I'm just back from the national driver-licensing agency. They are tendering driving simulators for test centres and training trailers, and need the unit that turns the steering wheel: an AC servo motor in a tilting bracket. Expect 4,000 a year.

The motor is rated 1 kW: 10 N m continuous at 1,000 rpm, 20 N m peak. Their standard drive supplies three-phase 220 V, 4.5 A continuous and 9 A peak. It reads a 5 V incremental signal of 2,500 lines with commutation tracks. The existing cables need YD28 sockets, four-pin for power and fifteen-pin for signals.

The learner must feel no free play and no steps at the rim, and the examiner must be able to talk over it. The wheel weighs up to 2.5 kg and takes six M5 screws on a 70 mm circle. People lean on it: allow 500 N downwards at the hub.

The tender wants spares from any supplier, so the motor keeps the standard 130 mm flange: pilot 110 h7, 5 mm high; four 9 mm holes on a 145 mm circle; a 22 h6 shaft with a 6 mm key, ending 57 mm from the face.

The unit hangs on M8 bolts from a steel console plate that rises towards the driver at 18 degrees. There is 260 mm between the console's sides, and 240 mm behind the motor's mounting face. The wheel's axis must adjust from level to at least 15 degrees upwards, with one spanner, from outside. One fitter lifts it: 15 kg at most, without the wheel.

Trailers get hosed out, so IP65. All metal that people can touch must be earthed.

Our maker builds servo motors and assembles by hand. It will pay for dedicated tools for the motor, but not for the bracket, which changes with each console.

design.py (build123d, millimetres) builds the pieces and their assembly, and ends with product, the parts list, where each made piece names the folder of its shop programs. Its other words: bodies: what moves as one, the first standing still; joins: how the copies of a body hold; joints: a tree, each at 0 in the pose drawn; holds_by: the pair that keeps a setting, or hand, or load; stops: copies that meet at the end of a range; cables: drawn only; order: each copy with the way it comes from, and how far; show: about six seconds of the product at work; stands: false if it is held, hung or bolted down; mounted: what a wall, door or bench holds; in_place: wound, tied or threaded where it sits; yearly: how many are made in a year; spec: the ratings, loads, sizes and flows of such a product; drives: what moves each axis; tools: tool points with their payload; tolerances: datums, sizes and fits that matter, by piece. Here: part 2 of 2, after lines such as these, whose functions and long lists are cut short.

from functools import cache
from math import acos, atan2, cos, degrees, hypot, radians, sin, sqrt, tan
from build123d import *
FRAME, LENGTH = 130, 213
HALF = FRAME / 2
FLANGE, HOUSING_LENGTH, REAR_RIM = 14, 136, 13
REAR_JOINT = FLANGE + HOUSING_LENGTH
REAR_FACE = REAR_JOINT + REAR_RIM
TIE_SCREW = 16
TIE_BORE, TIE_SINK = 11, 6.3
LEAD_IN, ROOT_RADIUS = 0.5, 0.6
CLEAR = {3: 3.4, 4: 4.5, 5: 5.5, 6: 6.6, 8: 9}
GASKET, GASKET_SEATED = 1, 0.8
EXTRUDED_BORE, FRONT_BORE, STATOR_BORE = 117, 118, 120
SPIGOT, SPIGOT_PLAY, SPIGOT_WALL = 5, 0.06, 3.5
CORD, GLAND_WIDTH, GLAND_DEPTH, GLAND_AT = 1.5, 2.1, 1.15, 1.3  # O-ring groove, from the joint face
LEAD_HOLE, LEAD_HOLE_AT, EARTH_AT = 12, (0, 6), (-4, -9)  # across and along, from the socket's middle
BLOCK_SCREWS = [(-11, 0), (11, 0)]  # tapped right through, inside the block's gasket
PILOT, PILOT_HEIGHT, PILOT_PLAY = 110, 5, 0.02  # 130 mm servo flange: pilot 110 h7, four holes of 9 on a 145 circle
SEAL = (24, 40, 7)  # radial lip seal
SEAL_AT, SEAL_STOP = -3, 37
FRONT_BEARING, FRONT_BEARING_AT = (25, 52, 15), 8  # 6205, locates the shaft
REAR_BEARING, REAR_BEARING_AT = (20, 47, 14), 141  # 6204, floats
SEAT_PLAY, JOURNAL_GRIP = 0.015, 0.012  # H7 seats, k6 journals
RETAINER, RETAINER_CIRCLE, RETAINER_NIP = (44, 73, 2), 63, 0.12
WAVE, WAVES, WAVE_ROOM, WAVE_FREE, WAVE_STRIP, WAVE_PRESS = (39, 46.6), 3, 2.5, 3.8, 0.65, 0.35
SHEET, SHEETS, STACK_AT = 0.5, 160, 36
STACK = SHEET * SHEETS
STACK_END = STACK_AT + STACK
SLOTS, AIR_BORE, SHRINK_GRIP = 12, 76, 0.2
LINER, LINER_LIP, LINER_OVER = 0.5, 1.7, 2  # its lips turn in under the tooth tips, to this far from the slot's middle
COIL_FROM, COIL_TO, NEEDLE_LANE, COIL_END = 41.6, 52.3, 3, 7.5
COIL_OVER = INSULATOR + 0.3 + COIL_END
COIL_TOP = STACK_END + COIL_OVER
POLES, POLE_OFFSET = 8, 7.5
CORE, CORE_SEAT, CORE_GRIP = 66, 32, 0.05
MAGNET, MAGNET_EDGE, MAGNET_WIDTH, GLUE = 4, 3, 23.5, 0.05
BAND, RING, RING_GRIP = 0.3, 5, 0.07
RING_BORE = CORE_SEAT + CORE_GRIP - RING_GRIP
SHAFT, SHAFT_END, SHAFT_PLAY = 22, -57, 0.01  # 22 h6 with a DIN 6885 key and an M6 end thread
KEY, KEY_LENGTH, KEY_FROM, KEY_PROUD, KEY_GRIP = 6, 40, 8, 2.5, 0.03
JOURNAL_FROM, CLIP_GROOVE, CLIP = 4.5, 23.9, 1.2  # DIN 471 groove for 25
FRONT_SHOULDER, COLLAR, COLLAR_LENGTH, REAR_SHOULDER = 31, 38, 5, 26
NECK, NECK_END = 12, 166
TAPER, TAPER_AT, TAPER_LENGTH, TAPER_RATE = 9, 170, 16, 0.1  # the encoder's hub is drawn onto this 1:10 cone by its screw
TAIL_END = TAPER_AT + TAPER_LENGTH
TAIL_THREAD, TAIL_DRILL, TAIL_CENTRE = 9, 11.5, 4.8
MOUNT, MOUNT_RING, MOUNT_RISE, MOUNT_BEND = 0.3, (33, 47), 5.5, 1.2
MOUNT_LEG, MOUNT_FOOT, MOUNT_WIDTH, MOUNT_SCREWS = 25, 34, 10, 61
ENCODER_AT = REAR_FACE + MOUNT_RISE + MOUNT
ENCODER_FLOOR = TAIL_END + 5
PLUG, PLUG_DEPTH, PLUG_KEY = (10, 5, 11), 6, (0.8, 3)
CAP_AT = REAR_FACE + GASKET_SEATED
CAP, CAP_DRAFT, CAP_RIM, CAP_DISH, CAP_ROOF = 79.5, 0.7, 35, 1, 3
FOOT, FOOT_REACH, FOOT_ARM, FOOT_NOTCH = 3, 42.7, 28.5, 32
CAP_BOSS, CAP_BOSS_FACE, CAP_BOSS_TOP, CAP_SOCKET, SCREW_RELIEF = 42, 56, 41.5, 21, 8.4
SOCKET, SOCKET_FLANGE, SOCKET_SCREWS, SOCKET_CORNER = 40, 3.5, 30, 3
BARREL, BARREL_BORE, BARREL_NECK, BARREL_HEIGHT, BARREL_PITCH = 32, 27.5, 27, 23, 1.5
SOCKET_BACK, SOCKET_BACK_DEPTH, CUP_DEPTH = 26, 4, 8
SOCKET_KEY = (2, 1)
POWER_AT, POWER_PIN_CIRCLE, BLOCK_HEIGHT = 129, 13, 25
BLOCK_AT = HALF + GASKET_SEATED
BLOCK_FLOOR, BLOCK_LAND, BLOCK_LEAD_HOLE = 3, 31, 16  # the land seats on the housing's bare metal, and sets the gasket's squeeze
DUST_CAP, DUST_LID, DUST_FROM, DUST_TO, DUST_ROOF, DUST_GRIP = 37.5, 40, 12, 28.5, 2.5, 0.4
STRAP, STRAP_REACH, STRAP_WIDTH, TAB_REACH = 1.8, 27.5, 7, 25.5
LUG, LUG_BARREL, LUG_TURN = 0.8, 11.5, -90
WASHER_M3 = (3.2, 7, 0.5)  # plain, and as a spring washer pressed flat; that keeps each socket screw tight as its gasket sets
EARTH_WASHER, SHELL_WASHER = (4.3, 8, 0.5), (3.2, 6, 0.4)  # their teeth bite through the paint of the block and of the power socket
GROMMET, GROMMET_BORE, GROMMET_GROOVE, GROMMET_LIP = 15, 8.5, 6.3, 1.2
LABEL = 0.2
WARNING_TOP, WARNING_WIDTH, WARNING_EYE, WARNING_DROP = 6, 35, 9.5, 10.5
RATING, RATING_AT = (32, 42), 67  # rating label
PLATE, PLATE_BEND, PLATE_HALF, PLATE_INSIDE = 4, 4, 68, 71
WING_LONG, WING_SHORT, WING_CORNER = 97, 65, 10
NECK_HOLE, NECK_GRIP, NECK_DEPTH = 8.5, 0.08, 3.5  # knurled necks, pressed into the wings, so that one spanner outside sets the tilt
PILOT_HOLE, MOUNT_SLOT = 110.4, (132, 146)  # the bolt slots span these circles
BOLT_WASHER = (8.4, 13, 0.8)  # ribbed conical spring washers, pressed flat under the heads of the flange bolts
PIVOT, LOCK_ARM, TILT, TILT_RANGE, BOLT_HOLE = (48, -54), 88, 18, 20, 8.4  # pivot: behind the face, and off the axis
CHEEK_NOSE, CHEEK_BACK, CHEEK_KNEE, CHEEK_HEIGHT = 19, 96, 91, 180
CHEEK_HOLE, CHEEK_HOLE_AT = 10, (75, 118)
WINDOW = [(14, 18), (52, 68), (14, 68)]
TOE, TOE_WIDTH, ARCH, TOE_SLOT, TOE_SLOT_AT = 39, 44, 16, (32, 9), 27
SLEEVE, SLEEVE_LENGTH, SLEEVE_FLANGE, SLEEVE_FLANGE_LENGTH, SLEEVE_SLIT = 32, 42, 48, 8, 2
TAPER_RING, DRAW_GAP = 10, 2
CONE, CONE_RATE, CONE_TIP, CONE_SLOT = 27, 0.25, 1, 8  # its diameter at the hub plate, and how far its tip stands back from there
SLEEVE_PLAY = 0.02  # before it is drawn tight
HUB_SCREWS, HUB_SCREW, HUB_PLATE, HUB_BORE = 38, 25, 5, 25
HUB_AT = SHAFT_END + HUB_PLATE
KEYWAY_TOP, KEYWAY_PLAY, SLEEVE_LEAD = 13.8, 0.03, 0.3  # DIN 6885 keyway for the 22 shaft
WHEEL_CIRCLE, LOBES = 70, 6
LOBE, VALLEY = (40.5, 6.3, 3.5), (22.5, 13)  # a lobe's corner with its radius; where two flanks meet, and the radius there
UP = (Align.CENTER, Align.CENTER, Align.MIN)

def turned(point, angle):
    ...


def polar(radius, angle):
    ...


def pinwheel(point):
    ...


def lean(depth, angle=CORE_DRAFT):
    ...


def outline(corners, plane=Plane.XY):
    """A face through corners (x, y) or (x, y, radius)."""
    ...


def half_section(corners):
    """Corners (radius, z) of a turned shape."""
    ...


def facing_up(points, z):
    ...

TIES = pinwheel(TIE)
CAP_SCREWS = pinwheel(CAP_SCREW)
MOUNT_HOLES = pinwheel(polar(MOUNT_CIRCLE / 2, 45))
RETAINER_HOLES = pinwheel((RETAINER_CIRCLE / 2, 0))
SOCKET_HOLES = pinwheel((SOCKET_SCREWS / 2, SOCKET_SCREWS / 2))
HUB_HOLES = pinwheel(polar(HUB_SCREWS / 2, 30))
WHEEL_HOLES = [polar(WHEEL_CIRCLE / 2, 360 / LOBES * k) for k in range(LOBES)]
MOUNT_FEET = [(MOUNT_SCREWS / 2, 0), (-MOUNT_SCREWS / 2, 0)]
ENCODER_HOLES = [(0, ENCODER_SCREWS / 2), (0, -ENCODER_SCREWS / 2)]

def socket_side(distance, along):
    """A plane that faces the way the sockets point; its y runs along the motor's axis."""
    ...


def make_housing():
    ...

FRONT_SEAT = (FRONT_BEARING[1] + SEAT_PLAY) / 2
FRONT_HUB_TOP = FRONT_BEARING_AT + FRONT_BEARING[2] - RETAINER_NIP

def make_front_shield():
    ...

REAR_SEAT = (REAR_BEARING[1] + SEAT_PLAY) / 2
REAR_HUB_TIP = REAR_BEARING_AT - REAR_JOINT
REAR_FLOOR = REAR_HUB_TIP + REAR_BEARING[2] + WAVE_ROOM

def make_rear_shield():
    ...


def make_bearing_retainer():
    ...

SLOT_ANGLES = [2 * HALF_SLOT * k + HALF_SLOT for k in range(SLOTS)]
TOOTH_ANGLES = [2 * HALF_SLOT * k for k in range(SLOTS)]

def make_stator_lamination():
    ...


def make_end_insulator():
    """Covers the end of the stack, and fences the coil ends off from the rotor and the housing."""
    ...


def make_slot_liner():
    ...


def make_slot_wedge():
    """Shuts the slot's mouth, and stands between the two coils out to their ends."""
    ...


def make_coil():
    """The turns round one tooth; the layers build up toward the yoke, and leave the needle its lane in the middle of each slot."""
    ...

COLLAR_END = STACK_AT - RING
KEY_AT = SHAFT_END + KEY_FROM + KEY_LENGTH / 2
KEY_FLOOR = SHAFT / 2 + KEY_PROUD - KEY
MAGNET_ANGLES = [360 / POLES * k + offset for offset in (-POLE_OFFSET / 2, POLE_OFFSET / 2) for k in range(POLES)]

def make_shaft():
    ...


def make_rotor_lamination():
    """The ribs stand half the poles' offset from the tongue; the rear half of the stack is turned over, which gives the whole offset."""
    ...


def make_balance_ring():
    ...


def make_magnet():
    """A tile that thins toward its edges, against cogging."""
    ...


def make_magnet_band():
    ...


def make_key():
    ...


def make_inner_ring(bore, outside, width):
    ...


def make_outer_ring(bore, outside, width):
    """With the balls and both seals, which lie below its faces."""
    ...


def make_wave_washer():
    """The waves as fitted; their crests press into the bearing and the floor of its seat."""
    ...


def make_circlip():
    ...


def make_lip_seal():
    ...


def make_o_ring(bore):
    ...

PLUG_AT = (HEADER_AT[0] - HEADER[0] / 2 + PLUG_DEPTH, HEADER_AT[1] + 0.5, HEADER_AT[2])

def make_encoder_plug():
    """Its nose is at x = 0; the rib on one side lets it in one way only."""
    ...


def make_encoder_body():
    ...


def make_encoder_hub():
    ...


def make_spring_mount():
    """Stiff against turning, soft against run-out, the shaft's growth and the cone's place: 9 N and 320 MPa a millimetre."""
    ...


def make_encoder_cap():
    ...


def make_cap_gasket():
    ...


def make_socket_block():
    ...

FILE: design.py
def socket_plan(bore):
    with BuildSketch() as plan:
        RectangleRounded(SOCKET, SOCKET, SOCKET_CORNER)
        Circle(bore / 2, mode=Mode.SUBTRACT)
        with Locations(*SOCKET_HOLES):
            Circle(CLEAR[3] / 2, mode=Mode.SUBTRACT)
    return plan.sketch


def make_block_gasket():
    with BuildPart() as gasket:
        with BuildSketch():
            RectangleRounded(SOCKET, SOCKET, SOCKET_CORNER)
            Circle(BLOCK_LAND / 2 + 0.3, mode=Mode.SUBTRACT)
        extrude(amount=GASKET)
    return gasket.part


POWER_PINS = pinwheel((0, POWER_PIN_CIRCLE / 2))  # earth, then U, V and W
SIGNAL_PINS = [polar(9.5, 36 * k) for k in range(10)] + [polar(4.5, 72 * k + 18) for k in range(5)]


def make_socket(pins, pin):
    """Shell with its key, insert and pins, with solder cups behind; z = 0 is the back of the flange."""
    floor = BARREL_HEIGHT - 12
    crests = [SOCKET_FLANGE + 5.5 + BARREL_PITCH * k for k in range(9)]
    thread = [p for z in crests for p in ((BARREL / 2, z), (BARREL / 2, z + 0.4), (BARREL / 2 - 0.6, z + 0.95))]
    with BuildPart() as socket:
        extrude(socket_plan(SOCKET_BACK - 2), SOCKET_FLANGE)
        revolve(half_section([(0, -SOCKET_BACK_DEPTH), (SOCKET_BACK / 2, -SOCKET_BACK_DEPTH), (SOCKET_BACK / 2, 1), (BARREL_NECK / 2, 1), (BARREL_NECK / 2, crests[0] - 1), (BARREL / 2 - 1, crests[0] - 1),
                              *thread, (BARREL / 2 - 0.6, BARREL_HEIGHT), (BARREL_BORE / 2, BARREL_HEIGHT), (BARREL_BORE / 2, floor), (0, floor)]), Axis.Z)
        with Locations((BARREL_BORE / 2, 0, floor)):
            Box(2 * SOCKET_KEY[1], SOCKET_KEY[0], BARREL_HEIGHT - floor - 1, align=UP)
        with Locations(*facing_up(pins, floor)):
            Cylinder(pin / 2, 9, align=UP)
        with Locations(*facing_up(pins, -CUP_DEPTH)):
            Cylinder(pin / 2 + 0.4, CUP_DEPTH - SOCKET_BACK_DEPTH, align=UP)
    return socket.part


def make_dust_cap():
    """One rubber piece: the gasket under the socket's flange, the tether, and the cap with its pull tab."""
    lid, edge = DUST_TO - DUST_ROOF, SOCKET / 2
    with BuildPart() as cap:
        extrude(socket_plan(BARREL - DUST_GRIP), GASKET)
        revolve(half_section([((BARREL - DUST_GRIP) / 2, DUST_FROM), (DUST_CAP / 2, DUST_FROM, 0.6), (DUST_CAP / 2, lid), (DUST_LID / 2, lid, 0.6), (DUST_LID / 2, DUST_TO, 0.6),
                              (0, DUST_TO), (0, lid), ((BARREL - DUST_GRIP) / 2, lid)]), Axis.Z)
        with BuildSketch(Plane.XY.offset(lid)):
            with Locations((-TAB_REACH, 0)):
                RectangleRounded(TAB_REACH - DUST_CAP / 2 + 3, STRAP_WIDTH + 2, 4, align=(Align.MIN, Align.CENTER))
        extrude(amount=DUST_ROOF)
        with BuildSketch(Plane.XZ):
            with BuildLine():
                ThreePointArc((edge + 0.8, 0), (STRAP_REACH, DUST_TO / 2), (edge - 1, DUST_TO))
                Polyline((edge - 1, DUST_TO), (edge - 2, DUST_TO), (edge - 2, lid), (edge - 0.5, lid))
                ThreePointArc((edge - 0.5, lid), (STRAP_REACH - STRAP, DUST_TO / 2), (edge + 0.3, GASKET))
                Polyline((edge + 0.3, GASKET), (edge - 1, GASKET), (edge - 1, 0), (edge + 0.8, 0))
            make_face()
        extrude(amount=STRAP_WIDTH / 2, both=True)
    return cap.part


def make_lead_grommet():
    bore, waist, lip, under = GROMMET_BORE / 2, LEAD_HOLE / 2, GROMMET / 2, -GROMMET_GROOVE - GROMMET_LIP
    with BuildPart() as grommet:
        revolve(half_section([(bore, under, 0.5), (lip, under, 0.8), (lip, -GROMMET_GROOVE), (waist, -GROMMET_GROOVE), (waist, 0), (lip, 0), (lip, GROMMET_LIP, 0.8), (bore, GROMMET_LIP, 0.5)]), Axis.Z)
    return grommet.part


def make_earth_lug():
    with BuildPart() as lug:
        with BuildSketch():
            Circle(4)
            Rectangle(3.4, LUG_BARREL - 4, align=(Align.CENTER, Align.MIN))
            Circle(4.3 / 2, mode=Mode.SUBTRACT)
        extrude(amount=LUG)
        with Locations((0, LUG_BARREL - 2.5, 1.8)):
            Cylinder(1.7, 5, rotation=(90, 0, 0))
    return lug.part


# ================================================================ labels, left blank
def warning_outline():
    """A triangle whose lower corner is a round eye."""
    with BuildSketch() as label:
        Polygon((-WARNING_WIDTH / 2 - 2.5, WARNING_TOP), (0, WARNING_TOP - 27), (WARNING_WIDTH / 2 + 2.5, WARNING_TOP), align=None)
        fillet(label.vertices(), 2.5)
        with Locations((0, -WARNING_DROP)):
            Circle(WARNING_EYE)
    return label.sketch


def make_warning_label():
    with BuildPart() as label:
        extrude(warning_outline(), LABEL)
    return label.part


def make_rating_label():
    with BuildPart() as label:
        with BuildSketch():
            RectangleRounded(*RATING, 1.5)
        extrude(amount=LABEL)
    return label.part


# ================================================================ bracket
LOCK = (PIVOT[0] + LOCK_ARM * sin(radians(TILT)), PIVOT[1] + LOCK_ARM * cos(radians(TILT)))
PLATE_OUTSIDE = PLATE_INSIDE + PLATE


def face_plan(half_width):
    """The face of the plate: the hole for the pilot, and four slots for the motor's bolts."""
    with BuildSketch() as plan:
        Rectangle(2 * half_width, 2 * PLATE_HALF)
        Circle(PILOT_HOLE / 2, mode=Mode.SUBTRACT)
        with PolarLocations(sum(MOUNT_SLOT) / 4, 4, 45):
            SlotCenterToCenter((MOUNT_SLOT[1] - MOUNT_SLOT[0]) / 2, CLEAR[8], mode=Mode.SUBTRACT)
    return plan.sketch


def wing_plan(start, plane=Plane.XY):
    """One wing of the face plate; x is the depth behind the motor's mounting face."""
    return outline([(start, -PLATE_HALF), (WING_SHORT, -PLATE_HALF, WING_CORNER), (WING_LONG, PLATE_HALF, WING_CORNER), (start, PLATE_HALF)], plane)


def make_face_plate():
    channel = [(PLATE_OUTSIDE, -PLATE, PLATE_BEND + PLATE), (PLATE_OUTSIDE, WING_LONG), (PLATE_INSIDE, WING_LONG), (PLATE_INSIDE, 0, PLATE_BEND)]
    with BuildPart() as plate:
        extrude(outline(channel + [(-p[0], *p[1:]) for p in reversed(channel)], Plane.XZ), PLATE_HALF, both=True)
        extrude(wing_plan(-PLATE, Plane.ZY), FRAME, both=True, mode=Mode.INTERSECT)
        extrude(face_plan(FRAME), FRAME, both=True, mode=Mode.INTERSECT)
        with BuildSketch(Plane.ZY):
            with Locations(PIVOT, LOCK):
                Circle(NECK_HOLE / 2)
        extrude(amount=FRAME, both=True, mode=Mode.SUBTRACT)
    return plate.part


def cheek_plan(height):
    """The cheek about its pivot, as far as height; x points to the rear, y to the feet."""
    to_knee = degrees(atan2(CHEEK_KNEE, CHEEK_BACK))
    slant = to_knee - degrees(acos(CHEEK_NOSE / hypot(CHEEK_BACK, CHEEK_KNEE)))
    nose = (-CHEEK_NOSE, CHEEK_NOSE * (1 + cos(radians(slant))) / sin(radians(slant)), CHEEK_NOSE)
    rear, front, arch = CHEEK_BACK - TOE_WIDTH, TOE_WIDTH - CHEEK_NOSE, CHEEK_HEIGHT - ARCH
    toe = (6,) if height > CHEEK_HEIGHT + TOE / 2 else ()
    plate = outline([nose, (CHEEK_BACK, CHEEK_KNEE, 5), (CHEEK_BACK, height, *toe), (rear, height, *toe), (rear, arch, 5), (front, arch, 5), (front, height, *toe), (-CHEEK_NOSE, height, *toe)])
    window = outline([(*p, 5) for p in WINDOW])
    with BuildSketch() as plan:
        add(plate)
        add(window, mode=Mode.SUBTRACT)
        Circle(BOLT_HOLE / 2, mode=Mode.SUBTRACT)
        with Locations(CHEEK_HOLE_AT):
            Circle(CHEEK_HOLE / 2, mode=Mode.SUBTRACT)
        with BuildLine(mode=Mode.PRIVATE) as swing:
            CenterArc((0, 0), LOCK_ARM, 90 - TILT_RANGE, TILT_RANGE)
        SlotArc(swing.line.edges()[0], BOLT_HOLE, mode=Mode.SUBTRACT)
    return plan.sketch


TOES = (TOE_WIDTH / 2 - CHEEK_NOSE, CHEEK_BACK - TOE_WIDTH / 2)


def make_left_cheek():
    """z = 0 lies on the face plate's wing, and the feet turn outward, to +z."""
    angle = [(0, 0), (CHEEK_HEIGHT, 0, PLATE_BEND + PLATE), (CHEEK_HEIGHT, TOE), (CHEEK_HEIGHT - PLATE, TOE), (CHEEK_HEIGHT - PLATE, PLATE, PLATE_BEND), (0, PLATE)]
    with BuildPart() as cheek:
        extrude(outline([(-2 * CHEEK_NOSE if p[0] == 0 else p[0], *p[1:]) for p in angle], Plane.YZ), 2 * CHEEK_BACK, both=True)
        extrude(cheek_plan(CHEEK_HEIGHT), TOE, mode=Mode.INTERSECT)
        fillet(cheek.edges().filter_by(Axis.Y).group_by(Axis.Z)[-1], 6)
        with BuildSketch(Plane.XZ.offset(-CHEEK_HEIGHT)):
            with Locations(*[(x, TOE_SLOT_AT) for x in TOES]):
                SlotOverall(*TOE_SLOT)
        extrude(amount=PLATE, mode=Mode.SUBTRACT)
    return cheek.part


def make_right_cheek():
    with BuildPart() as cheek:
        add(make_left_cheek())
        mirror(about=Plane.XY, mode=Mode.REPLACE)
    return cheek.part


# ================================================================ wheel hub
def cone_at(z):
    """The radius of the hub's cone, z behind the hub plate."""
    return (CONE + CONE_RATE * z) / 2


SLEEVE_BORE, HUB_RIM = (SHAFT + SLEEVE_PLAY) / 2, SLEEVE_FLANGE / 2
SLEEVE_FLANGE_AT = TAPER_RING + DRAW_GAP
SLEEVE_FLANGE_END = SLEEVE_FLANGE_AT + SLEEVE_FLANGE_LENGTH
SLEEVE_NOSE = [(cone_at(CONE_TIP) - LEAD_IN, CONE_TIP), (cone_at(CONE_TIP + LEAD_IN), CONE_TIP + LEAD_IN), (cone_at(SLEEVE_FLANGE_AT), SLEEVE_FLANGE_AT),
               (HUB_RIM - LEAD_IN, SLEEVE_FLANGE_AT), (HUB_RIM, SLEEVE_FLANGE_AT + LEAD_IN)]
SLEEVE_BARREL = [(SLEEVE / 2 - LEAD_IN, SLEEVE_LENGTH), (SLEEVE / 2, SLEEVE_LENGTH - LEAD_IN), (SLEEVE / 2, SLEEVE_FLANGE_END), (HUB_RIM - LEAD_IN, SLEEVE_FLANGE_END), (HUB_RIM, SLEEVE_FLANGE_END - LEAD_IN)]
RING_CONE = [(cone_at(TAPER_RING) + SLEEVE_LEAD, TAPER_RING), (cone_at(TAPER_RING - SLEEVE_LEAD), TAPER_RING - SLEEVE_LEAD), (cone_at(0), 0)]


def make_hub_sleeve():
    """The taper bush: slit from end to end opposite its keyway, which is open through the cone."""
    with BuildPart() as sleeve:
        revolve(half_section([*SLEEVE_NOSE, *reversed(SLEEVE_BARREL), (SLEEVE_BORE + SLEEVE_LEAD, SLEEVE_LENGTH), (SLEEVE_BORE, SLEEVE_LENGTH - SLEEVE_LEAD),
                              (SLEEVE_BORE, CONE_TIP + SLEEVE_LEAD), (SLEEVE_BORE + SLEEVE_LEAD, CONE_TIP)]), Axis.Z)
        Box(KEYWAY_TOP, KEY + KEYWAY_PLAY, SLEEVE_LENGTH, align=(Align.MIN, Align.CENTER, Align.MIN), mode=Mode.SUBTRACT)
        Box(HUB_RIM, CONE_SLOT, SLEEVE_FLANGE_AT, align=(Align.MIN, Align.CENTER, Align.MIN), mode=Mode.SUBTRACT)
        Box(SLEEVE_FLANGE, SLEEVE_SLIT, SLEEVE_LENGTH, align=(Align.MAX, Align.CENTER, Align.MIN), mode=Mode.SUBTRACT)
        with Locations(*HUB_HOLES):
            Hole(5 / 2)
    return sleeve.part


def make_taper_ring():
    with BuildPart() as ring:
        revolve(half_section([*RING_CONE, (HUB_RIM - LEAD_IN, 0), (HUB_RIM, LEAD_IN), (HUB_RIM, TAPER_RING - LEAD_IN), (HUB_RIM - LEAD_IN, TAPER_RING)]), Axis.Z)
        with Locations(*HUB_HOLES):
            Hole(CLEAR[5] / 2)
    return ring.part


def hub_plan():
    """Six square-ended lobes, joined by straight flanks to six round valleys."""
    step = 360 / LOBES
    lobe = [(LOBE[0], -LOBE[1], LOBE[2]), LOBE, (*polar(VALLEY[0], step / 2), VALLEY[1])]
    rim = outline([turned(corner, step * k) for k in range(LOBES) for corner in lobe])
    with BuildSketch() as plan:
        add(rim)
        Circle(HUB_BORE / 2, mode=Mode.SUBTRACT)
        with Locations(*HUB_HOLES):
            Circle(CLEAR[5] / 2, mode=Mode.SUBTRACT)
    return plan.sketch


def make_hub_plate():
    with BuildPart() as plate:
        extrude(hub_plan(), HUB_PLATE)
        with Locations(*WHEEL_HOLES):
            Hole(5 / 2)
    return plate.part


# ================================================================ screws, washers and nuts
def shank(size, length):
    point = min(0.12 * size, 0.6)
    return [(0, -length), (size / 2 - point, -length), (size / 2, point - length), (size / 2, 0)]


def hex_socket(flats, z):
    with BuildSketch(Plane.XY.offset(z)) as socket:
        RegularPolygon(flats / 2, 6, major_radius=False)
    return socket.sketch


def make_cap_screw(size, length):
    head, flats = {4: (7, 3), 5: (8.5, 4), 6: (10, 5), 8: (13, 6)}[size]
    with BuildPart() as screw:
        revolve(half_section([*shank(size, length), (head / 2, 0), (head / 2, 0.9 * size), (head / 2 - 0.09 * size, size), (0, size)]), Axis.Z)
        extrude(hex_socket(flats, size), -0.55 * size, mode=Mode.SUBTRACT)
    return screw.part


def make_press_in_bolt(size, length, head, height):
    neck = (NECK_HOLE + NECK_GRIP) / 2
    with BuildPart() as bolt:
        revolve(half_section([*shank(size, length)[:-1], (size / 2, -NECK_DEPTH), (neck, LEAD_IN - NECK_DEPTH), (neck, 0), (head / 2, 0), (head / 2, 0.15 * height), (0.3 * head, height, 2 * height), (0, height)]), Axis.Z)
    return bolt.part


def make_pan_screw(size, length, head, height):
    with BuildPart() as screw:
        revolve(half_section([*shank(size, length), (head / 2, 0), (head / 2, height, 0.58 * height), (0, height)]), Axis.Z)
        recess = outline([(-0.3 * head, height), (-0.1 * head, 0.35 * height), (0.1 * head, 0.35 * height), (0.3 * head, height)])
        for plane in (Plane.XZ, Plane.YZ):
            extrude(plane * recess, 0.11 * size, both=True, mode=Mode.SUBTRACT)
    return screw.part


def make_washer(bore, outside, thickness):
    with BuildPart() as washer:
        Cylinder(outside / 2, thickness, align=UP)
        Hole(bore / 2)
    return washer.part


def make_dome_nut():
    flats, height, dome, thread = 13, 6.4, 12.3, 9.6
    with BuildPart() as nut:
        extrude(hex_socket(flats, 0), height)
        revolve(half_section([(0, 0), (flats / 2, 0), (7.6, 0.7), (7.6, height - 0.7), (flats / 2, height), (0, height)]), Axis.Z, mode=Mode.INTERSECT)
        with Locations((0, 0, height)):
            Cylinder(dome / 2, thread + 0.2 - height, align=UP)
        with Locations((0, 0, thread + 0.2)):
            Sphere(dome / 2, arc_size1=0, align=UP)
        Hole(8 / 2, thread)
    return nut.part


# ================================================================ where the pieces sit
SQUEEZE = (GASKET - GASKET_SEATED) / 2
AXIS_HEIGHT = BLOCK_AT + BLOCK_HEIGHT + DUST_TO - SQUEEZE
MOTOR = Location((0, 0, AXIS_HEIGHT), (90, 0, 0))
FLIP = Rot(180, 0, 0)


def at(z, point=(0, 0), angle=0):
    return MOTOR * Location((*point, z), (0, 0, angle))


PAD_SEAT = MOTOR * socket_side(HALF, POWER_AT).location
POWER_SEAT = MOTOR * socket_side(BLOCK_AT + BLOCK_HEIGHT, POWER_AT).location
SIGNAL_SEAT = MOTOR * socket_side(CAP_BOSS_FACE, CAP_AT + CAP_SOCKET).location
SOCKET_TOP = GASKET_SEATED + SOCKET_FLANGE
SPRING_WASHER_SEATS = [SIGNAL_SEAT * Pos(0, 0, SOCKET_TOP + WASHER_M3[2]), POWER_SEAT * Pos(0, 0, SOCKET_TOP + SHELL_WASHER[2])]
WASHER_TOP = GASKET_SEATED + BLOCK_FLOOR + EARTH_WASHER[2]
BRACKET_BOLTS = [MOTOR * Plane(origin=(side * PLATE_INSIDE, y, z), x_dir=(0, 1, 0), z_dir=(-side, 0, 0)).location for side in (-1, 1) for z, y in (PIVOT, LOCK)]


def cheek_seat(side):
    return MOTOR * Plane(origin=(side * PLATE_OUTSIDE, PIVOT[1], PIVOT[0]), x_dir=(0, -sin(radians(TILT)), cos(radians(TILT))), z_dir=(-1, 0, 0)).location


if __name__ == "__main__":
    stator_lamination, rotor_lamination = make_stator_lamination(), make_rotor_lamination()
    insulator, liner, wedge, coil = make_end_insulator(), make_slot_liner(), make_slot_wedge(), make_coil()
    magnet, balance_ring, dust_cap, dome_nut = make_magnet(), make_balance_ring(), make_dust_cap(), make_dome_nut()
    shield_screw, m4_screw, hub_screw = make_cap_screw(6, TIE_SCREW), make_cap_screw(4, 10), make_cap_screw(5, HUB_SCREW)
    flange_bolt, bolt_washer, bracket_bolt = make_cap_screw(8, 25), make_washer(*BOLT_WASHER), make_press_in_bolt(8, 16, 20, 4.4)
    cap_screw, mount_screw = make_pan_screw(4, 12, 7, 2.6), make_pan_screw(3, 5, 5.6, 2.4)
    socket_screw, block_screw = make_pan_screw(3, 10, 5.6, 2.4), make_pan_screw(4, 10, 8, 3.1)
    washer, shell_washer, earth_washer = make_washer(*WASHER_M3), make_washer(*SHELL_WASHER), make_washer(*EARTH_WASHER)
    assembly = Compound(children=[
        cheek_seat(-1) * make_left_cheek(),  # Left cheek-1
        cheek_seat(1) * make_right_cheek(),  # Right cheek-1
        MOTOR * make_face_plate(),  # Face plate-1
        *[place * bracket_bolt for place in BRACKET_BOLTS],  # Bracket bolt, thread lock
        *[place * Pos(0, 0, -2 * PLATE) * FLIP * dome_nut for place in BRACKET_BOLTS],  # Dome nut
        *[at(-PLATE, p) * FLIP * dome_nut for p in MOUNT_HOLES],  # Dome nut
        *[at(FLANGE, p) * bolt_washer for p in MOUNT_HOLES],  # Flange bolt washer
        *[at(FLANGE + BOLT_WASHER[2], p) * flange_bolt for p in MOUNT_HOLES],  # Flange bolt
        at(FLANGE) * make_housing(),  # Housing-1
        MOTOR * make_front_shield(),  # Front shield-1
        at(REAR_JOINT) * make_rear_shield(),  # Rear shield-1
        *[at(TIE_SINK, p) * FLIP * shield_screw for p in TIES],  # Shield screw
        *[at(REAR_FACE - TIE_SINK, p) * shield_screw for p in TIES],  # Shield screw
        at(FLANGE + GLAND_AT + GLAND_WIDTH / 2) * make_o_ring(FRONT_BORE - 2 * CORD),  # Front O-ring-1
        at(REAR_JOINT - GLAND_AT - GLAND_WIDTH / 2) * make_o_ring(STATOR_BORE - 2 * CORD),  # Rear O-ring-1
        at(SEAL_AT) * make_lip_seal(),  # Lip seal-1
        at(FRONT_BEARING_AT) * make_outer_ring(*FRONT_BEARING),  # Front bearing outer ring-1
        at(FRONT_BEARING_AT) * make_inner_ring(*FRONT_BEARING),  # Front bearing inner ring-1
        at(REAR_BEARING_AT) * make_outer_ring(*REAR_BEARING),  # Rear bearing outer ring-1
        at(REAR_BEARING_AT) * make_inner_ring(*REAR_BEARING),  # Rear bearing inner ring-1
        at(FRONT_HUB_TOP + RETAINER_NIP) * make_bearing_retainer(),  # Bearing retainer-1
        *[at(FRONT_HUB_TOP + RETAINER_NIP + RETAINER[2], p) * m4_screw for p in RETAINER_HOLES],  # Retainer screw, thread lock
        at(FRONT_BEARING_AT - CLIP) * make_circlip(),  # Circlip-1
        at(REAR_JOINT + REAR_FLOOR - WAVE_ROOM - WAVE_PRESS) * make_wave_washer(),  # Wave washer-1
        *[at(STACK_AT + SHEET * k) * stator_lamination for k in range(SHEETS)],  # Stator lamination
        at(STACK_AT) * FLIP * insulator,  # End insulator-1
        at(STACK_END) * insulator,  # End insulator-2
        *[at(STACK_AT - LINER_OVER, angle=a) * liner for a in SLOT_ANGLES],  # Slot liner
        *[at(STACK_AT + STACK / 2, angle=a) * coil for a in TOOTH_ANGLES],  # Stator coil
        *[at(STACK_AT - COIL_OVER, angle=a) * wedge for a in SLOT_ANGLES],  # Slot wedge
        MOTOR * make_shaft(),  # Shaft-1
        *[at(z) * balance_ring for z in (COLLAR_END, STACK_END)],  # Balance ring
        *[at(STACK_AT + SHEET * k) * rotor_lamination for k in range(SHEETS // 2)],  # Rotor lamination
        *[at(STACK_AT + SHEET * (k + 1)) * FLIP * rotor_lamination for k in range(SHEETS // 2, SHEETS)],  # Rotor lamination
        *[at(STACK_AT + GLUE + k // POLES * STACK / 2, angle=a) * magnet for k, a in enumerate(MAGNET_ANGLES)],  # Rotor magnet
        at(STACK_AT - RING / 2) * make_magnet_band(),  # Magnet band-1
        at(KEY_AT, (KEY_FLOOR, 0)) * make_key(),  # Key-1
        at(ENCODER_AT) * make_encoder_body(),  # Encoder body-1
        at(ENCODER_AT) * make_encoder_hub(),  # Encoder hub-1
        at(ENCODER_AT) * Pos(PLUG_AT) * make_encoder_plug(),  # Encoder plug-1
        at(ENCODER_FLOOR) * make_cap_screw(4, 12),  # Encoder screw, thread lock-1
        at(REAR_FACE) * make_spring_mount(),  # Encoder spring mount-1
        *[at(REAR_FACE + MOUNT_RISE, p) * FLIP * mount_screw for p in ENCODER_HOLES],  # Mount screw, thread lock
        *[at(REAR_FACE + MOUNT, p) * mount_screw for p in MOUNT_FEET],  # Mount screw, thread lock
        at(REAR_FACE - SQUEEZE) * make_cap_gasket(),  # Cap gasket-1
        at(CAP_AT) * make_encoder_cap(),  # Encoder cap-1
        *[at(CAP_AT + FOOT, p) * cap_screw for p in CAP_SCREWS],  # Cap screw, thread lock
        SIGNAL_SEAT * Pos(0, 0, GASKET_SEATED) * make_socket(SIGNAL_PINS, 1.5),  # Encoder socket-1
        POWER_SEAT * Pos(0, 0, GASKET_SEATED) * make_socket(POWER_PINS, 2.5),  # Power socket-1
        *[seat * Pos(0, 0, -SQUEEZE) * dust_cap for seat in (SIGNAL_SEAT, POWER_SEAT)],  # Dust cap
        *[SIGNAL_SEAT * Pos(*p, SOCKET_TOP) * washer for p in SOCKET_HOLES],  # Socket washer
        *[POWER_SEAT * Pos(*p, SOCKET_TOP) * shell_washer for p in SOCKET_HOLES],  # Shell washer
        *[seat * Pos(*p) * washer for seat in SPRING_WASHER_SEATS for p in SOCKET_HOLES],  # Spring washer
        *[seat * Pos(*p, WASHER_M3[2]) * socket_screw for seat in SPRING_WASHER_SEATS for p in SOCKET_HOLES],  # Socket screw
        PAD_SEAT * Pos(0, 0, -SQUEEZE) * make_block_gasket(),  # Block gasket-1
        PAD_SEAT * Pos(0, 0, GASKET_SEATED) * make_socket_block(),  # Socket block-1
        PAD_SEAT * Pos(*LEAD_HOLE_AT) * make_lead_grommet(),  # Lead grommet-1
        *[PAD_SEAT * Pos(*p, WASHER_TOP - EARTH_WASHER[2]) * earth_washer for p in (EARTH_AT, *BLOCK_SCREWS)],  # Earth washer
        *[PAD_SEAT * Pos(*p, WASHER_TOP) * block_screw for p in BLOCK_SCREWS],  # Block screw
        PAD_SEAT * Pos(*EARTH_AT, WASHER_TOP) * Rot(Z=LUG_TURN) * make_earth_lug(),  # Earth lug-1
        PAD_SEAT * Pos(*EARTH_AT, WASHER_TOP + LUG) * block_screw,  # Earth screw-1
        at(LENGTH - CAP_DISH) * make_warning_label(),  # Warning label-1
        PAD_SEAT * Pos(0, RATING_AT - POWER_AT) * make_rating_label(),  # Rating label-1
        at(HUB_AT) * make_hub_sleeve(),  # Hub sleeve-1
        at(HUB_AT) * make_taper_ring(),  # Taper ring-1
        at(HUB_AT - HUB_PLATE) * make_hub_plate(),  # Hub plate-1
        *[at(HUB_AT - HUB_PLATE, p) * FLIP * hub_screw for p in HUB_HOLES],  # Hub screw, thread lock
    ])


# ================================================================ wiring
# Supply: the external drive gives 3 x 220 V, 4.5 A rated and 9 A peak, at the power socket (25 A contacts): pin 1 earth, 2 U, 3 V, 4 W.
#   Three 0.75 mm2 PTFE leads run from pins 2 to 4 through the grommet to the first coil of each phase; the four coils of a phase
#   lie in series, and the three phases meet in a star point. All four leads curl inside the block, clear of its wall and screws,
#   so that the socket can be drawn out 20 mm for soldering.
# Earth: a green and yellow lead joins pin 1 to the earth lug. Its own screw draws the lug onto the block's floor, and that onto the housing's
#   bare metal. The socket's shell is bonded to the block by four screws and their serrated washers.
# Encoder: the drive gives 5 V, 0.2 A at pins 2 and 3 of the encoder socket, and reads A, B, Z and U, V, W as pairs on pins 4 to 15;
#   pin 1 is the screen. One limp screened lead is soldered to that socket on the bench, and its keyed plug goes into the encoder's header
#   while the cap lies beside the motor; its slack is one turn under the cap's roof. Its cores fan out to the cups
# The motor has no brake, fan or thermal sensor; the fuses, the overload trip, the stop circuit and the braking resistor are in the drive.
def lead(d, finish, *places):
    """A cable through (point, direction) pairs that are given about the motor's axis."""
    return {"d": d, "finish": finish, "through": [["motor", [x, -z, AXIS_HEIGHT + y], [u, -w, v]] for (x, y, z), (u, v, w) in places]}


def over_coil(angle, radius, z, way):
    """A place above the rear coil ends; way is (outward, round the axis, along it)."""
    return (*polar(radius, angle), z), turned(way, angle)


def in_block(point, distance, way=(0, -1, 0)):
    return (point[0], -distance, POWER_AT + point[1]), way


COIL_MIDDLE = (COIL_FROM + COIL_TO) / 2
CUPS = BLOCK_AT + BLOCK_HEIGHT + GASKET_SEATED - CUP_DEPTH
LEAD = 1.6
# A lead's slack is a curl through places in the block: across, along, height over the housing, heading and climb
EARTH_CURL = [(13, -6, 8, 60, 25), (9, 8.5, 9, 160, 10)]
PHASES = [  # first coil, place in the grommet, curl, pin
    (240, (-2.2, -0.8), [(-10.5, -10.5, 16.5, 305, 0), (5, -9, 10.5, 65, -5)], POWER_PINS[3]),
    (270, (0, 2.2), [(-14, -4.5, 10, 280, -10), (-6.5, -10.5, 10.5, 5, 10)], POWER_PINS[2]),
    (300, (2.2, -0.8), [(14, -2, 12.5, 285, -5), (4, -13, 9.5, 170, -5)], POWER_PINS[1])]


def curl(across, along, height, heading, climb):
    x, z = polar(1, heading)
    return in_block((across, along), HALF + height, (x, -lean(1, climb), z))


def phase_lead(angle, offset, slack, pin):
    hole = (LEAD_HOLE_AT[0] + offset[0], LEAD_HOLE_AT[1] + offset[1])
    return lead(LEAD, "white plastic", over_coil(angle, COIL_FROM + 1, COIL_TOP, (0, 0, 1)), in_block(hole, HALF - 8), in_block(hole, HALF - 1), *[curl(*place) for place in slack], in_block(pin, CUPS))


def earth_lead():
    barrel = [a + b for a, b in zip(EARTH_AT, turned((0, LUG_BARREL), LUG_TURN))]
    return lead(LEAD, "#9acd32 plastic", curl(*barrel, WASHER_TOP + 1.8, LUG_TURN + 90, 0), *[curl(*place) for place in EARTH_CURL], in_block(POWER_PINS[0], CUPS))


def coil_link(start, end, radius, height):
    way = 1 if end > start else -1
    run = [over_coil(a, radius, COIL_TOP + height, (0, way, 0)) for a in range(start + 15 * way, end, 30 * way)]
    return lead(1.2, "copper", over_coil(start + 4 * way, radius, COIL_TOP, (0, 0, 1)), *run, over_coil(end - 4 * way, radius, COIL_TOP, (0, 0, -1)))


PLUG_BACK = (PLUG_AT[0] - PLUG[0], PLUG_AT[1], ENCODER_AT + PLUG_AT[2])
ENCODER_LOOP = [(150, 30, 20, 0.4), (200, 29, 32, 0.2), (270, 25, 35, 0), (360, 25, 35, 0), (450, 25, 35, 0), (510, 30, 31, -0.3), (570, 30, 19, -0.3)]  # angle, radius, height, climb
cables = [
    *[phase_lead(*phase) for phase in PHASES],
    *[coil_link(first + 90 * k, first + 90 * (k + 1), COIL_MIDDLE + 2 * (1 - n), 5.5 + 1.5 * n) for n, (first, *_) in enumerate(PHASES) for k in range(3)],
    *[coil_link(first + 270, first + 300, COIL_TO - 1, 5.5) for first, *_ in PHASES[:2]],  # star point
    earth_lead(),
    lead(4, "black rubber", (PLUG_BACK, (-1, 0, 0)), *[over_coil(angle, radius, ENCODER_AT + height, (0, 1, climb)) for angle, radius, height, climb in ENCODER_LOOP],
         ((-4, CUP_DEPTH - CAP_BOSS_FACE - GASKET_SEATED, CAP_AT + CAP_SOCKET), (0, -1, 0))),
]


def copies(piece, count, first=1):
    return [f"{piece}-{k}" for k in range(first, first + count)]

def made(folder, material, finish, **more):
    return {"folder": folder, "material": material, "finish": finish, **more}


def bought(name, material, finish, **more):
    return {"bought": name, "material": material, "finish": finish, **more}


def put(pieces, way, travel):
    return {"put": [pieces] if isinstance(pieces, str) else pieces, "from": way, "travel": travel}


def on_skin(diameter, z):
    return [*polar(diameter / 2, 135), z]


def fit(nominal, drawn, limits, z):
    """The limits of a nominal size, for a diameter that is drawn between them."""
    return {"at": on_skin(nominal + drawn, z), "size": [round(limit - drawn, 3) for limit in limits]}


def level(radius, z, within):
    """A flat face that is held to its place along the axis."""
    return {"at": on_skin(2 * radius, z), "place": within}


def world(x, y, z):
    return [x, -z, AXIS_HEIGHT + y]


REAR, FRONT, BELOW, LEFT, RIGHT = [0, -1, 0], [0, 1, 0], [0, 0, -1], [-1, 0, 0], [1, 0, 0]
STATOR_SHEETS, ROTOR_SHEETS = copies("Stator lamination", SHEETS), copies("Rotor lamination", SHEETS)
COILS, LINERS, WEDGES, MAGNETS = copies("Stator coil", SLOTS), copies("Slot liner", SLOTS), copies("Slot wedge", SLOTS), copies("Rotor magnet", 2 * POLES)
TURNING = ["Shaft-1", *ROTOR_SHEETS, *MAGNETS, "Magnet band-1", *copies("Balance ring", 2), "Key-1", "Circlip-1", "Front bearing inner ring-1", "Rear bearing inner ring-1",
           "Encoder hub-1", "Encoder screw, thread lock-1", "Hub sleeve-1", "Taper ring-1", "Hub plate-1", *copies("Hub screw, thread lock", 4)]
TILTING = ["Housing-1", "Front shield-1", "Rear shield-1", *copies("Shield screw", 8), "Front O-ring-1", "Rear O-ring-1", "Lip seal-1", "Front bearing outer ring-1", "Rear bearing outer ring-1",
           "Bearing retainer-1", *copies("Retainer screw, thread lock", 4), "Wave washer-1", *STATOR_SHEETS, *copies("End insulator", 2), *LINERS, *COILS, *WEDGES,
           "Encoder body-1", "Encoder plug-1", "Encoder spring mount-1", *copies("Mount screw, thread lock", 4), "Cap gasket-1", "Encoder cap-1", *copies("Cap screw, thread lock", 4),
           "Encoder socket-1", "Power socket-1", *copies("Dust cap", 2), *copies("Socket washer", 4), *copies("Shell washer", 4), *copies("Spring washer", 8), *copies("Socket screw", 8), *copies("Block screw", 2),
           "Block gasket-1", "Socket block-1", "Lead grommet-1", *copies("Earth washer", 3), "Earth lug-1", "Earth screw-1", "Warning label-1", "Rating label-1",
           "Face plate-1", *copies("Bracket bolt, thread lock", 4), *copies("Dome nut", 8), *copies("Flange bolt", 4), *copies("Flange bolt washer", 4)]
ENCODER_NAME = "optical incremental encoder 48 mm, 2500 lines with UVW tracks, 5 V, 9 mm taper bore"

product = {
    "name": "AC servo motor with wheel bracket",
    "yearly": 4000,
    "pieces": {
        "Housing": made("housing", "aluminium 6063-T6", "black paint"),
        "Front shield": made("front_shield", "aluminium A380", "black paint"),
        "Rear shield": made("rear_shield", "aluminium A380", "black paint"),
        "Encoder cap": made("encoder_cap", "aluminium A380", "black paint"),
        "Socket block": made("socket_block", "aluminium A380", "black paint"),
        "Bearing retainer": made("bearing_retainer", "steel DC01", "zinc steel"),
        "Stator lamination": made("stator_lamination", "electrical steel M400-50A", "steel"),
        "End insulator": made("end_insulator", "PA6-GF30 V0", "#e8e2cf plastic"),
        "Slot liner": made("slot_liner", "PET", "white plastic"),
        "Slot wedge": made("slot_wedge", "PET", "white plastic"),
        "Shaft": made("shaft", "steel C45", "steel"),
        "Rotor lamination": made("rotor_lamination", "electrical steel M400-50A", "steel"),
        "Balance ring": made("balance_ring", "brass C360", "brass"),
        "Encoder spring mount": made("spring_mount", "stainless spring steel 301", "stainless steel", flexible=True),
        "Cap gasket": made("cap_gasket", "rubber NBR", "black rubber"),
        "Block gasket": made("block_gasket", "rubber NBR", "black rubber"),
        "Dust cap": made("dust_cap", "rubber EPDM", "#2c2e30 rubber"),
        "Warning label": made("warning_label", "PET", "#d5d9e2 plastic"),
        "Rating label": made("rating_label", "PET", "#d5d9e2 plastic"),
        "Face plate": made("face_plate", "mild steel S235", "black paint"),
        "Left cheek": made("left_cheek", "mild steel S235", "black paint"),
        "Right cheek": made("right_cheek", "mild steel S235", "black paint"),
        "Hub sleeve": made("hub_sleeve", "free-cutting steel 11SMnPb30", "zinc steel"),
        "Taper ring": made("taper_ring", "steel C45", "zinc steel"),
        "Hub plate": made("hub_plate", "stainless steel 304", "stainless steel"),
        "Stator coil": bought("enamelled copper wire 0.85 mm, class F, 56 turns", "copper", "copper", grams=61),
        "Magnet band": bought("glass-fibre banding tape 0.3 mm, epoxy cured", "glass fibre", "#b9b36a plastic", grams=11),
        "Rotor magnet": bought("NdFeB N38SH arc magnet 40 x 23.5 x 4", "NdFeB", "nickel", grams=26),
        "Front bearing outer ring": {"bought": "BEARING 6205"},
        "Front bearing inner ring": {"bought": "BEARING 6205"},
        "Rear bearing outer ring": {"bought": "BEARING 6204"},
        "Rear bearing inner ring": {"bought": "BEARING 6204"},
        "Wave washer": bought(f"wave spring washer for a 47 mm bearing, {WAVE[0]} x {WAVE[1]} x {WAVE_STRIP}, {WAVES} waves, free height {WAVE_FREE}", "spring steel", "blackened steel", grams=2.6, flexible=True),
        "Circlip": bought("circlip DIN 471 25 x 1.2", "spring steel", "blackened steel", grams=2, flexible=True),
        "Lip seal": bought("radial shaft lip seal TC 24 x 40 x 7 NBR", "rubber NBR", "black rubber", grams=8),
        "Front O-ring": {"bought": "ORING 115x1.5", "material": "rubber NBR"},
        "Rear O-ring": {"bought": "ORING 117x1.5", "material": "rubber NBR"},
        "Key": bought("parallel key DIN 6885 A 6 x 6 x 40", "steel C45", "steel", grams=11),
        "Encoder body": bought(ENCODER_NAME, "plastic", "black plastic", grams=85,
                               threads=[{"male": False, "d": 3, "pitch": 0.5, "from": [*p, 0], "to": [*p, 6]} for p in ENCODER_HOLES]),
        "Encoder hub": bought(ENCODER_NAME, "brass", "brass", grams=33),
        "Encoder plug": bought("keyed crimp plug, 2 x 8 ways at 1.25 mm, friction fit", "plastic", "white plastic", grams=1),
        "Encoder socket": bought("circular socket YD28J15Z, 15 pins, 5 A", "aluminium", "black paint", grams=55),
        "Power socket": bought("circular socket YD28J4Z, 4 pins, 500 V 25 A", "aluminium", "black paint", grams=58),
        "Lead grommet": bought("silicone grommet for a 12 mm hole in a 6 mm wall, 8.5 mm bore", "silicone", "black rubber", grams=0.8),
        "Earth washer": bought("serrated lock washer DIN 6798 A 4.3", "spring steel", "zinc steel", grams=0.1),
        "Shell washer": bought("serrated lock washer DIN 6798 A 3.2", "spring steel", "zinc steel", grams=0.05),
        "Earth lug": bought("earth ring terminal M4, 0.5 to 1 mm2", "copper", "tin", grams=0.8),
        "Shield screw": {"bought": "ISO4762 M6x16", "finish": "zinc steel"},
        "Retainer screw, thread lock": {"bought": "ISO4762 M4x10"},
        "Encoder screw, thread lock": {"bought": "ISO4762 M4x12"},
        "Mount screw, thread lock": {"bought": "ISO7045 M3x5"},
        "Cap screw, thread lock": bought("cross-recessed pan head screw JIS B1111 M4x12", "steel", "zinc steel", grams=1.7, threads=[{"male": True, "d": 4, "pitch": 0.7, "from": [0, 0, 0], "to": [0, 0, -12]}]),
        "Socket screw": {"bought": "ISO7045 M3x10", "finish": "zinc steel"},
        "Block screw": {"bought": "ISO7045 M4x10", "finish": "zinc steel"},
        "Socket washer": {"bought": "ISO7089 M3", "finish": "zinc steel"},
        "Earth screw": {"bought": "ISO7045 M4x10", "finish": "zinc steel"},
        "Flange bolt": {"bought": "ISO4762 M8x25", "finish": "stainless steel"},
        "Flange bolt washer": bought("ribbed conical safety washer S8, 8.4 x 13 x 0.8", "stainless spring steel 301", "stainless steel", grams=0.5),
        "Bracket bolt, thread lock": bought("cup head press-in bolt with knurled neck M8x16, 8.8, nylon locking patch", "steel", "zinc steel", grams=14,
                                            threads=[{"male": True, "d": 8, "pitch": 1.25, "from": [0, 0, -NECK_DEPTH], "to": [0, 0, -16]}]),
        "Spring washer": {"bought": "DIN137 M3", "finish": "zinc steel"},
        "Dome nut": {"bought": "DIN1587 M8", "finish": "chrome"},
        "Hub screw, thread lock": {"bought": "ISO4762 M5x25", "finish": "blackened steel"},
    },
    "bodies": {"stand": ["Left cheek-1", "Right cheek-1"], "motor": TILTING, "rotor": TURNING},
    "joins": [
        *[[a, b, "glue"] for stack in (STATOR_SHEETS, ROTOR_SHEETS) for a, b in zip(stack, stack[1:])],  # bonding varnish on the strip, baked under pressure
        *[[sheet, "Housing-1", "press"] for sheet in STATOR_SHEETS],  # the shrink fit
        *[[ROTOR_SHEETS[k], "Shaft-1", "press"] for k in (0, SHEETS // 2, -1)],
        # Varnish bonds insulators, liners, coils and wedges to all that they touch; one neighbour each is named
        ["End insulator-1", STATOR_SHEETS[0], "glue"], ["End insulator-2", STATOR_SHEETS[-1], "glue"],
        *[[liner, STATOR_SHEETS[SHEETS // 2], "glue"] for liner in LINERS],
        *[[wedge, liner, "glue"] for wedge, liner in zip(WEDGES, LINERS)],
        *[[coil, liner, "glue"] for coil, liner in zip(COILS, LINERS)],
        # Each tile is glued to all the sheets under it, and the band to the tiles as well as the rings
        *[[tile, ROTOR_SHEETS[SHEETS // 4 + k // POLES * SHEETS // 2], "glue"] for k, tile in enumerate(MAGNETS)],
        *[["Magnet band-1", ring, "glue"] for ring in copies("Balance ring", 2)],
        *[[piece, "Shaft-1", "press"] for piece in (*copies("Balance ring", 2), "Front bearing inner ring-1", "Rear bearing inner ring-1", "Key-1")],
        ["Circlip-1", "Shaft-1", "snap"],
        ["Lip seal-1", "Front shield-1", "press"],
        ["Lead grommet-1", "Housing-1", "snap"],
        ["Encoder plug-1", "Encoder body-1", "press"],
        ["Hub sleeve-1", "Shaft-1", "clamp"],
        *[[bolt, "Face plate-1", "press"] for bolt in copies("Bracket bolt, thread lock", 4)],
        ["Warning label-1", "Encoder cap-1", "glue"], ["Rating label-1", "Housing-1", "glue"],
    ],
    "joints": [
        # The tilt is set by hand with all four nuts slackened, and held by all four; one clamp is named
        {"name": "tilt", "type": "hinge", "on": "stand", "moves": "motor", "at": world(0, PIVOT[1], PIVOT[0]), "axis": RIGHT, "range": [0, TILT_RANGE], "holds_by": ["Dome nut-2", "Left cheek-1"]},
        {"name": "shaft", "type": "hinge", "on": "motor", "moves": "rotor", "at": world(0, 0, 0), "axis": FRONT},
    ],
    "stops": [{"joint": "tilt", "at": angle, "between": ["Bracket bolt, thread lock-2", "Left cheek-1"]} for angle in (0, TILT_RANGE)],
    "drives": [{"joint": "shaft", "by": ["Stator coil-1", "Rotor magnet-1"], "rated": 10, "peak": 20, "speed": 6000, "brake": False}],
    "tools": [{"on": "Hub plate-1", "at": world(0, 0, HUB_AT - HUB_PLATE), "payload_kg": 2.5}],
    "cables": cables,
    "order": [
        {"group": "stator", "steps": [
            {"put": STATOR_SHEETS[:1]}, *[put(sheet, REAR, 2) for sheet in STATOR_SHEETS[1:]],
            put("End insulator-1", FRONT, 20), put("End insulator-2", REAR, 20), put(LINERS, REAR, 100), {"put": COILS, "in_place": "wound"}, put(WEDGES, REAR, 105)]},
        {"group": "rotor core", "steps": [{"put": ROTOR_SHEETS[:1]}, *[put(sheet, REAR, 2) for sheet in ROTOR_SHEETS[1:]]]},
        {"group": "rotor", "steps": [
            {"put": ["Shaft-1"]}, put("Balance ring-1", REAR, 160), put("@rotor core", REAR, 155), put("Balance ring-2", REAR, 75),
            *[put(tile, [cos(radians(a)), 0, sin(radians(a))], 15) for tile, a in zip(MAGNETS, MAGNET_ANGLES)],
            {"put": ["Magnet band-1"], "in_place": "wound"}, put(["Rear bearing inner ring-1", "Rear bearing outer ring-1"], REAR, 50)]},
        {"group": "drive end", "steps": [
            {"put": ["Front shield-1"]}, put(["Front bearing inner ring-1", "Front bearing outer ring-1"], REAR, 20), put("Bearing retainer-1", REAR, 10), put(copies("Retainer screw, thread lock", 4), REAR, 15),
            put("Front O-ring-1", REAR, 15), put("@rotor", REAR, 90), put("Circlip-1", FRONT, 70), put("Lip seal-1", FRONT, 65)]},
        {"group": "rear end", "steps": [{"put": ["Rear shield-1"]}, put("Rear O-ring-1", FRONT, 15), put("Wave washer-1", FRONT, 20)]},
        {"group": "encoder", "steps": [{"put": ["Encoder body-1", "Encoder hub-1"]}, put("Encoder spring mount-1", FRONT, 10), put(copies("Mount screw, thread lock", 2), FRONT, 15)]},
        {"group": "cap", "steps": [  # the socket comes with its lead soldered on; the plug goes in ahead of it, through the boss
            {"put": ["Encoder cap-1"]}, put("Encoder socket-1", BELOW, 15),
            {"put": ["Dust cap-1"], "in_place": "opened"},  # its gasket goes on before the socket, and its lid is folded over after the screws
            put(copies("Socket washer", 4), BELOW, 30), put(copies("Spring washer", 4), BELOW, 30), put(copies("Socket screw", 4), BELOW, 35)]},
        {"group": "face plate", "steps": [{"put": ["Face plate-1"]}, put(copies("Bracket bolt, thread lock", 2), RIGHT, 20), put(copies("Bracket bolt, thread lock", 2, 3), LEFT, 20)]},
        {"put": ["Housing-1"]}, put("@stator", REAR, 130), put("Lead grommet-1", BELOW, 15),  # the stator needs no clocking, beyond its leads lying toward the grommet
        put("@drive end", FRONT, 180), put(copies("Shield screw", 4), FRONT, 25),
        put("@rear end", REAR, 50), put(copies("Shield screw", 4, 5), REAR, 25),
        put("Block gasket-1", BELOW, 10), put("Socket block-1", BELOW, 15), put(copies("Earth washer", 3), BELOW, 30), put(copies("Block screw", 2), BELOW, 40),
        put("Earth lug-1", BELOW, 30), put("Earth screw-1", BELOW, 40),
        put("Power socket-1", BELOW, 15), {"put": ["Dust cap-2"], "in_place": "opened"},  # gasket first and lid last, as on the cap
        put(copies("Shell washer", 4), BELOW, 30), put(copies("Spring washer", 4, 5), BELOW, 30), put(copies("Socket screw", 4, 5), BELOW, 35),
        # Phasing: direct current from U to V and W holds the rotor on a pole. The hub is turned by its slot to the index, and drawn onto the cone;
        # the body is then turned in the mount's slots until the U track switches, and the feet are screwed down
        put("@encoder", REAR, 30), put("Encoder screw, thread lock-1", REAR, 20), put(copies("Mount screw, thread lock", 2, 3), REAR, 35), put("Encoder plug-1", LEFT, 10),
        put("Cap gasket-1", REAR, 40), put("@cap", REAR, 40), put(copies("Cap screw, thread lock", 4), REAR, 60),
        put("Key-1", RIGHT, 10), put("Warning label-1", REAR, 10), put("Rating label-1", BELOW, 10),
        put("@face plate", FRONT, 160), put(copies("Flange bolt washer", 4), REAR, 155), put(copies("Flange bolt", 4), REAR, 180), put(copies("Dome nut", 4, 5), FRONT, 15),
        put("Left cheek-1", LEFT, 20), put("Right cheek-1", RIGHT, 20), put(copies("Dome nut", 2), LEFT, 15), put(copies("Dome nut", 2, 3), RIGHT, 15),
        put("Hub sleeve-1", FRONT, 55), put("Taper ring-1", FRONT, 20), put("Hub plate-1", FRONT, 10), put(copies("Hub screw, thread lock", 4), FRONT, 30),
    ],
    "show": [{"move": {"tilt": TILT}, "seconds": 1}, {"move": {"shaft": 450}, "seconds": 1.2}, {"move": {"shaft": -450}, "seconds": 1.8}, {"move": {"shaft": 0}, "seconds": 1.2}, {"move": {"tilt": 0}, "seconds": 1}],
    # Lengths that set the wave washer's room are held to 0.05 each, and those that set the encoder's place to 0.1 and 0.15, from the front bearing's shoulder
    "tolerances": {
        "Shaft": {"general": "ISO 2768-mK", "datums": [on_skin(FRONT_SHOULDER - 2, FRONT_BEARING_AT + FRONT_BEARING[2]), on_skin(FRONT_BEARING[0] + JOURNAL_GRIP, FRONT_BEARING_AT + 5),
                                                       on_skin(REAR_BEARING[0] + JOURNAL_GRIP, REAR_BEARING_AT + 5)], "features": [
            fit(SHAFT, -SHAFT_PLAY, (-0.013, 0), KEY_AT), fit(SEAL[0], 0, (-0.033, 0), 0),  # h6 and h8
            fit(FRONT_BEARING[0], JOURNAL_GRIP, (0.002, 0.015), FRONT_BEARING_AT + 5), fit(REAR_BEARING[0], JOURNAL_GRIP, (0.002, 0.015), REAR_BEARING_AT + 5),  # k6
            fit(CORE_SEAT, CORE_GRIP, (0.043, 0.059), STACK_AT + STACK / 2),  # s6
            fit(TAPER, 0, (-0.008, 0.008), (NECK_END + TAPER_AT) / 2),  # ground with the cone, whose gauge line it holds within 0.08
            level(REAR_SHOULDER / 2 - 1, REAR_BEARING_AT, 0.05), level(TAIL_CENTRE / 2 + LEAD_IN, TAIL_END, 0.1)]},
        "Front shield": {"datums": [on_skin(FRONT_BORE + 10, FLANGE), on_skin(FRONT_BORE - SPIGOT_PLAY, FLANGE + GLAND_AT / 2)], "features": [
            fit(PILOT, -PILOT_PLAY, (-0.035, 0), -PILOT_HEIGHT / 2), fit(FRONT_BORE, -SPIGOT_PLAY, (-0.071, -0.036), FLANGE + GLAND_AT / 2),  # h7 and f7
            {**fit(FRONT_BEARING[1], SEAT_PLAY, (0, 0.03), FRONT_BEARING_AT + 5), "position": 0.02}, fit(SEAL[1], 0, (0, 0.039), 0),  # H7 and H8
            level(FRONT_SEAT - 3, FRONT_BEARING_AT, 0.05)]},
        "Rear shield": {"datums": [on_skin(STATOR_BORE + 4, 0), on_skin(STATOR_BORE - SPIGOT_PLAY, -GLAND_AT / 2)], "features": [
            fit(STATOR_BORE, -SPIGOT_PLAY, (-0.071, -0.036), -GLAND_AT / 2), {**fit(REAR_BEARING[1], SEAT_PLAY, (0, 0.025), REAR_HUB_TIP + 5), "position": 0.02},  # f7 and H7
            level(REAR_SEAT - 3, REAR_FLOOR, 0.05), level(MOUNT_SCREWS / 2, REAR_RIM, 0.15)]},
        "Housing": {"datums": [on_skin(STATOR_BORE + 4, HOUSING_LENGTH), on_skin(STATOR_BORE, HOUSING_LENGTH / 2)], "features": [
            fit(STATOR_BORE, 0, (0, 0.035), HOUSING_LENGTH / 2), {**fit(FRONT_BORE, 0, (0, 0.035), 2 * SPIGOT), "position": 0.04}, level(STATOR_BORE / 2 + 2, 0, 0.05)]},  # H7
        "Stator lamination": {"features": [fit(STATOR_BORE, SHRINK_GRIP, (0.17, 0.28), SHEET / 2)]},  # the blank grows as the die wears
        "Rotor lamination": {"features": [fit(CORE_SEAT, 0, (-0.04, 0.03), SHEET / 2)]},
        "Balance ring": {"features": [fit(RING_BORE, 0, (-0.012, 0.013), RING / 2)]},
        "Hub sleeve": {"features": [fit(SHAFT, SLEEVE_PLAY, (0, 0.033), SLEEVE_LENGTH / 2)]},  # H8
    },
    "stands": False,
    "mounted": ["Left cheek-1", "Right cheek-1"],
    # 10.2 kg for the motor; the 2.3 kg of the bracket and the 0.4 kg of the hub are estimates
    "spec": {"grams": 12900, "volts": 220, "watts": 1000, "ip": 65, "rpm": 1000, "mates": [["Front shield-1", "PCD 145"], ["Hub plate-1", "PCD 70"]],
             "loads": [{"joint": "shaft", "newton_metres": 20}, {"on": "Hub plate-1", "newtons": 500, "way": BELOW}]},  # peak torque, and a driver leaning on the wheel
}
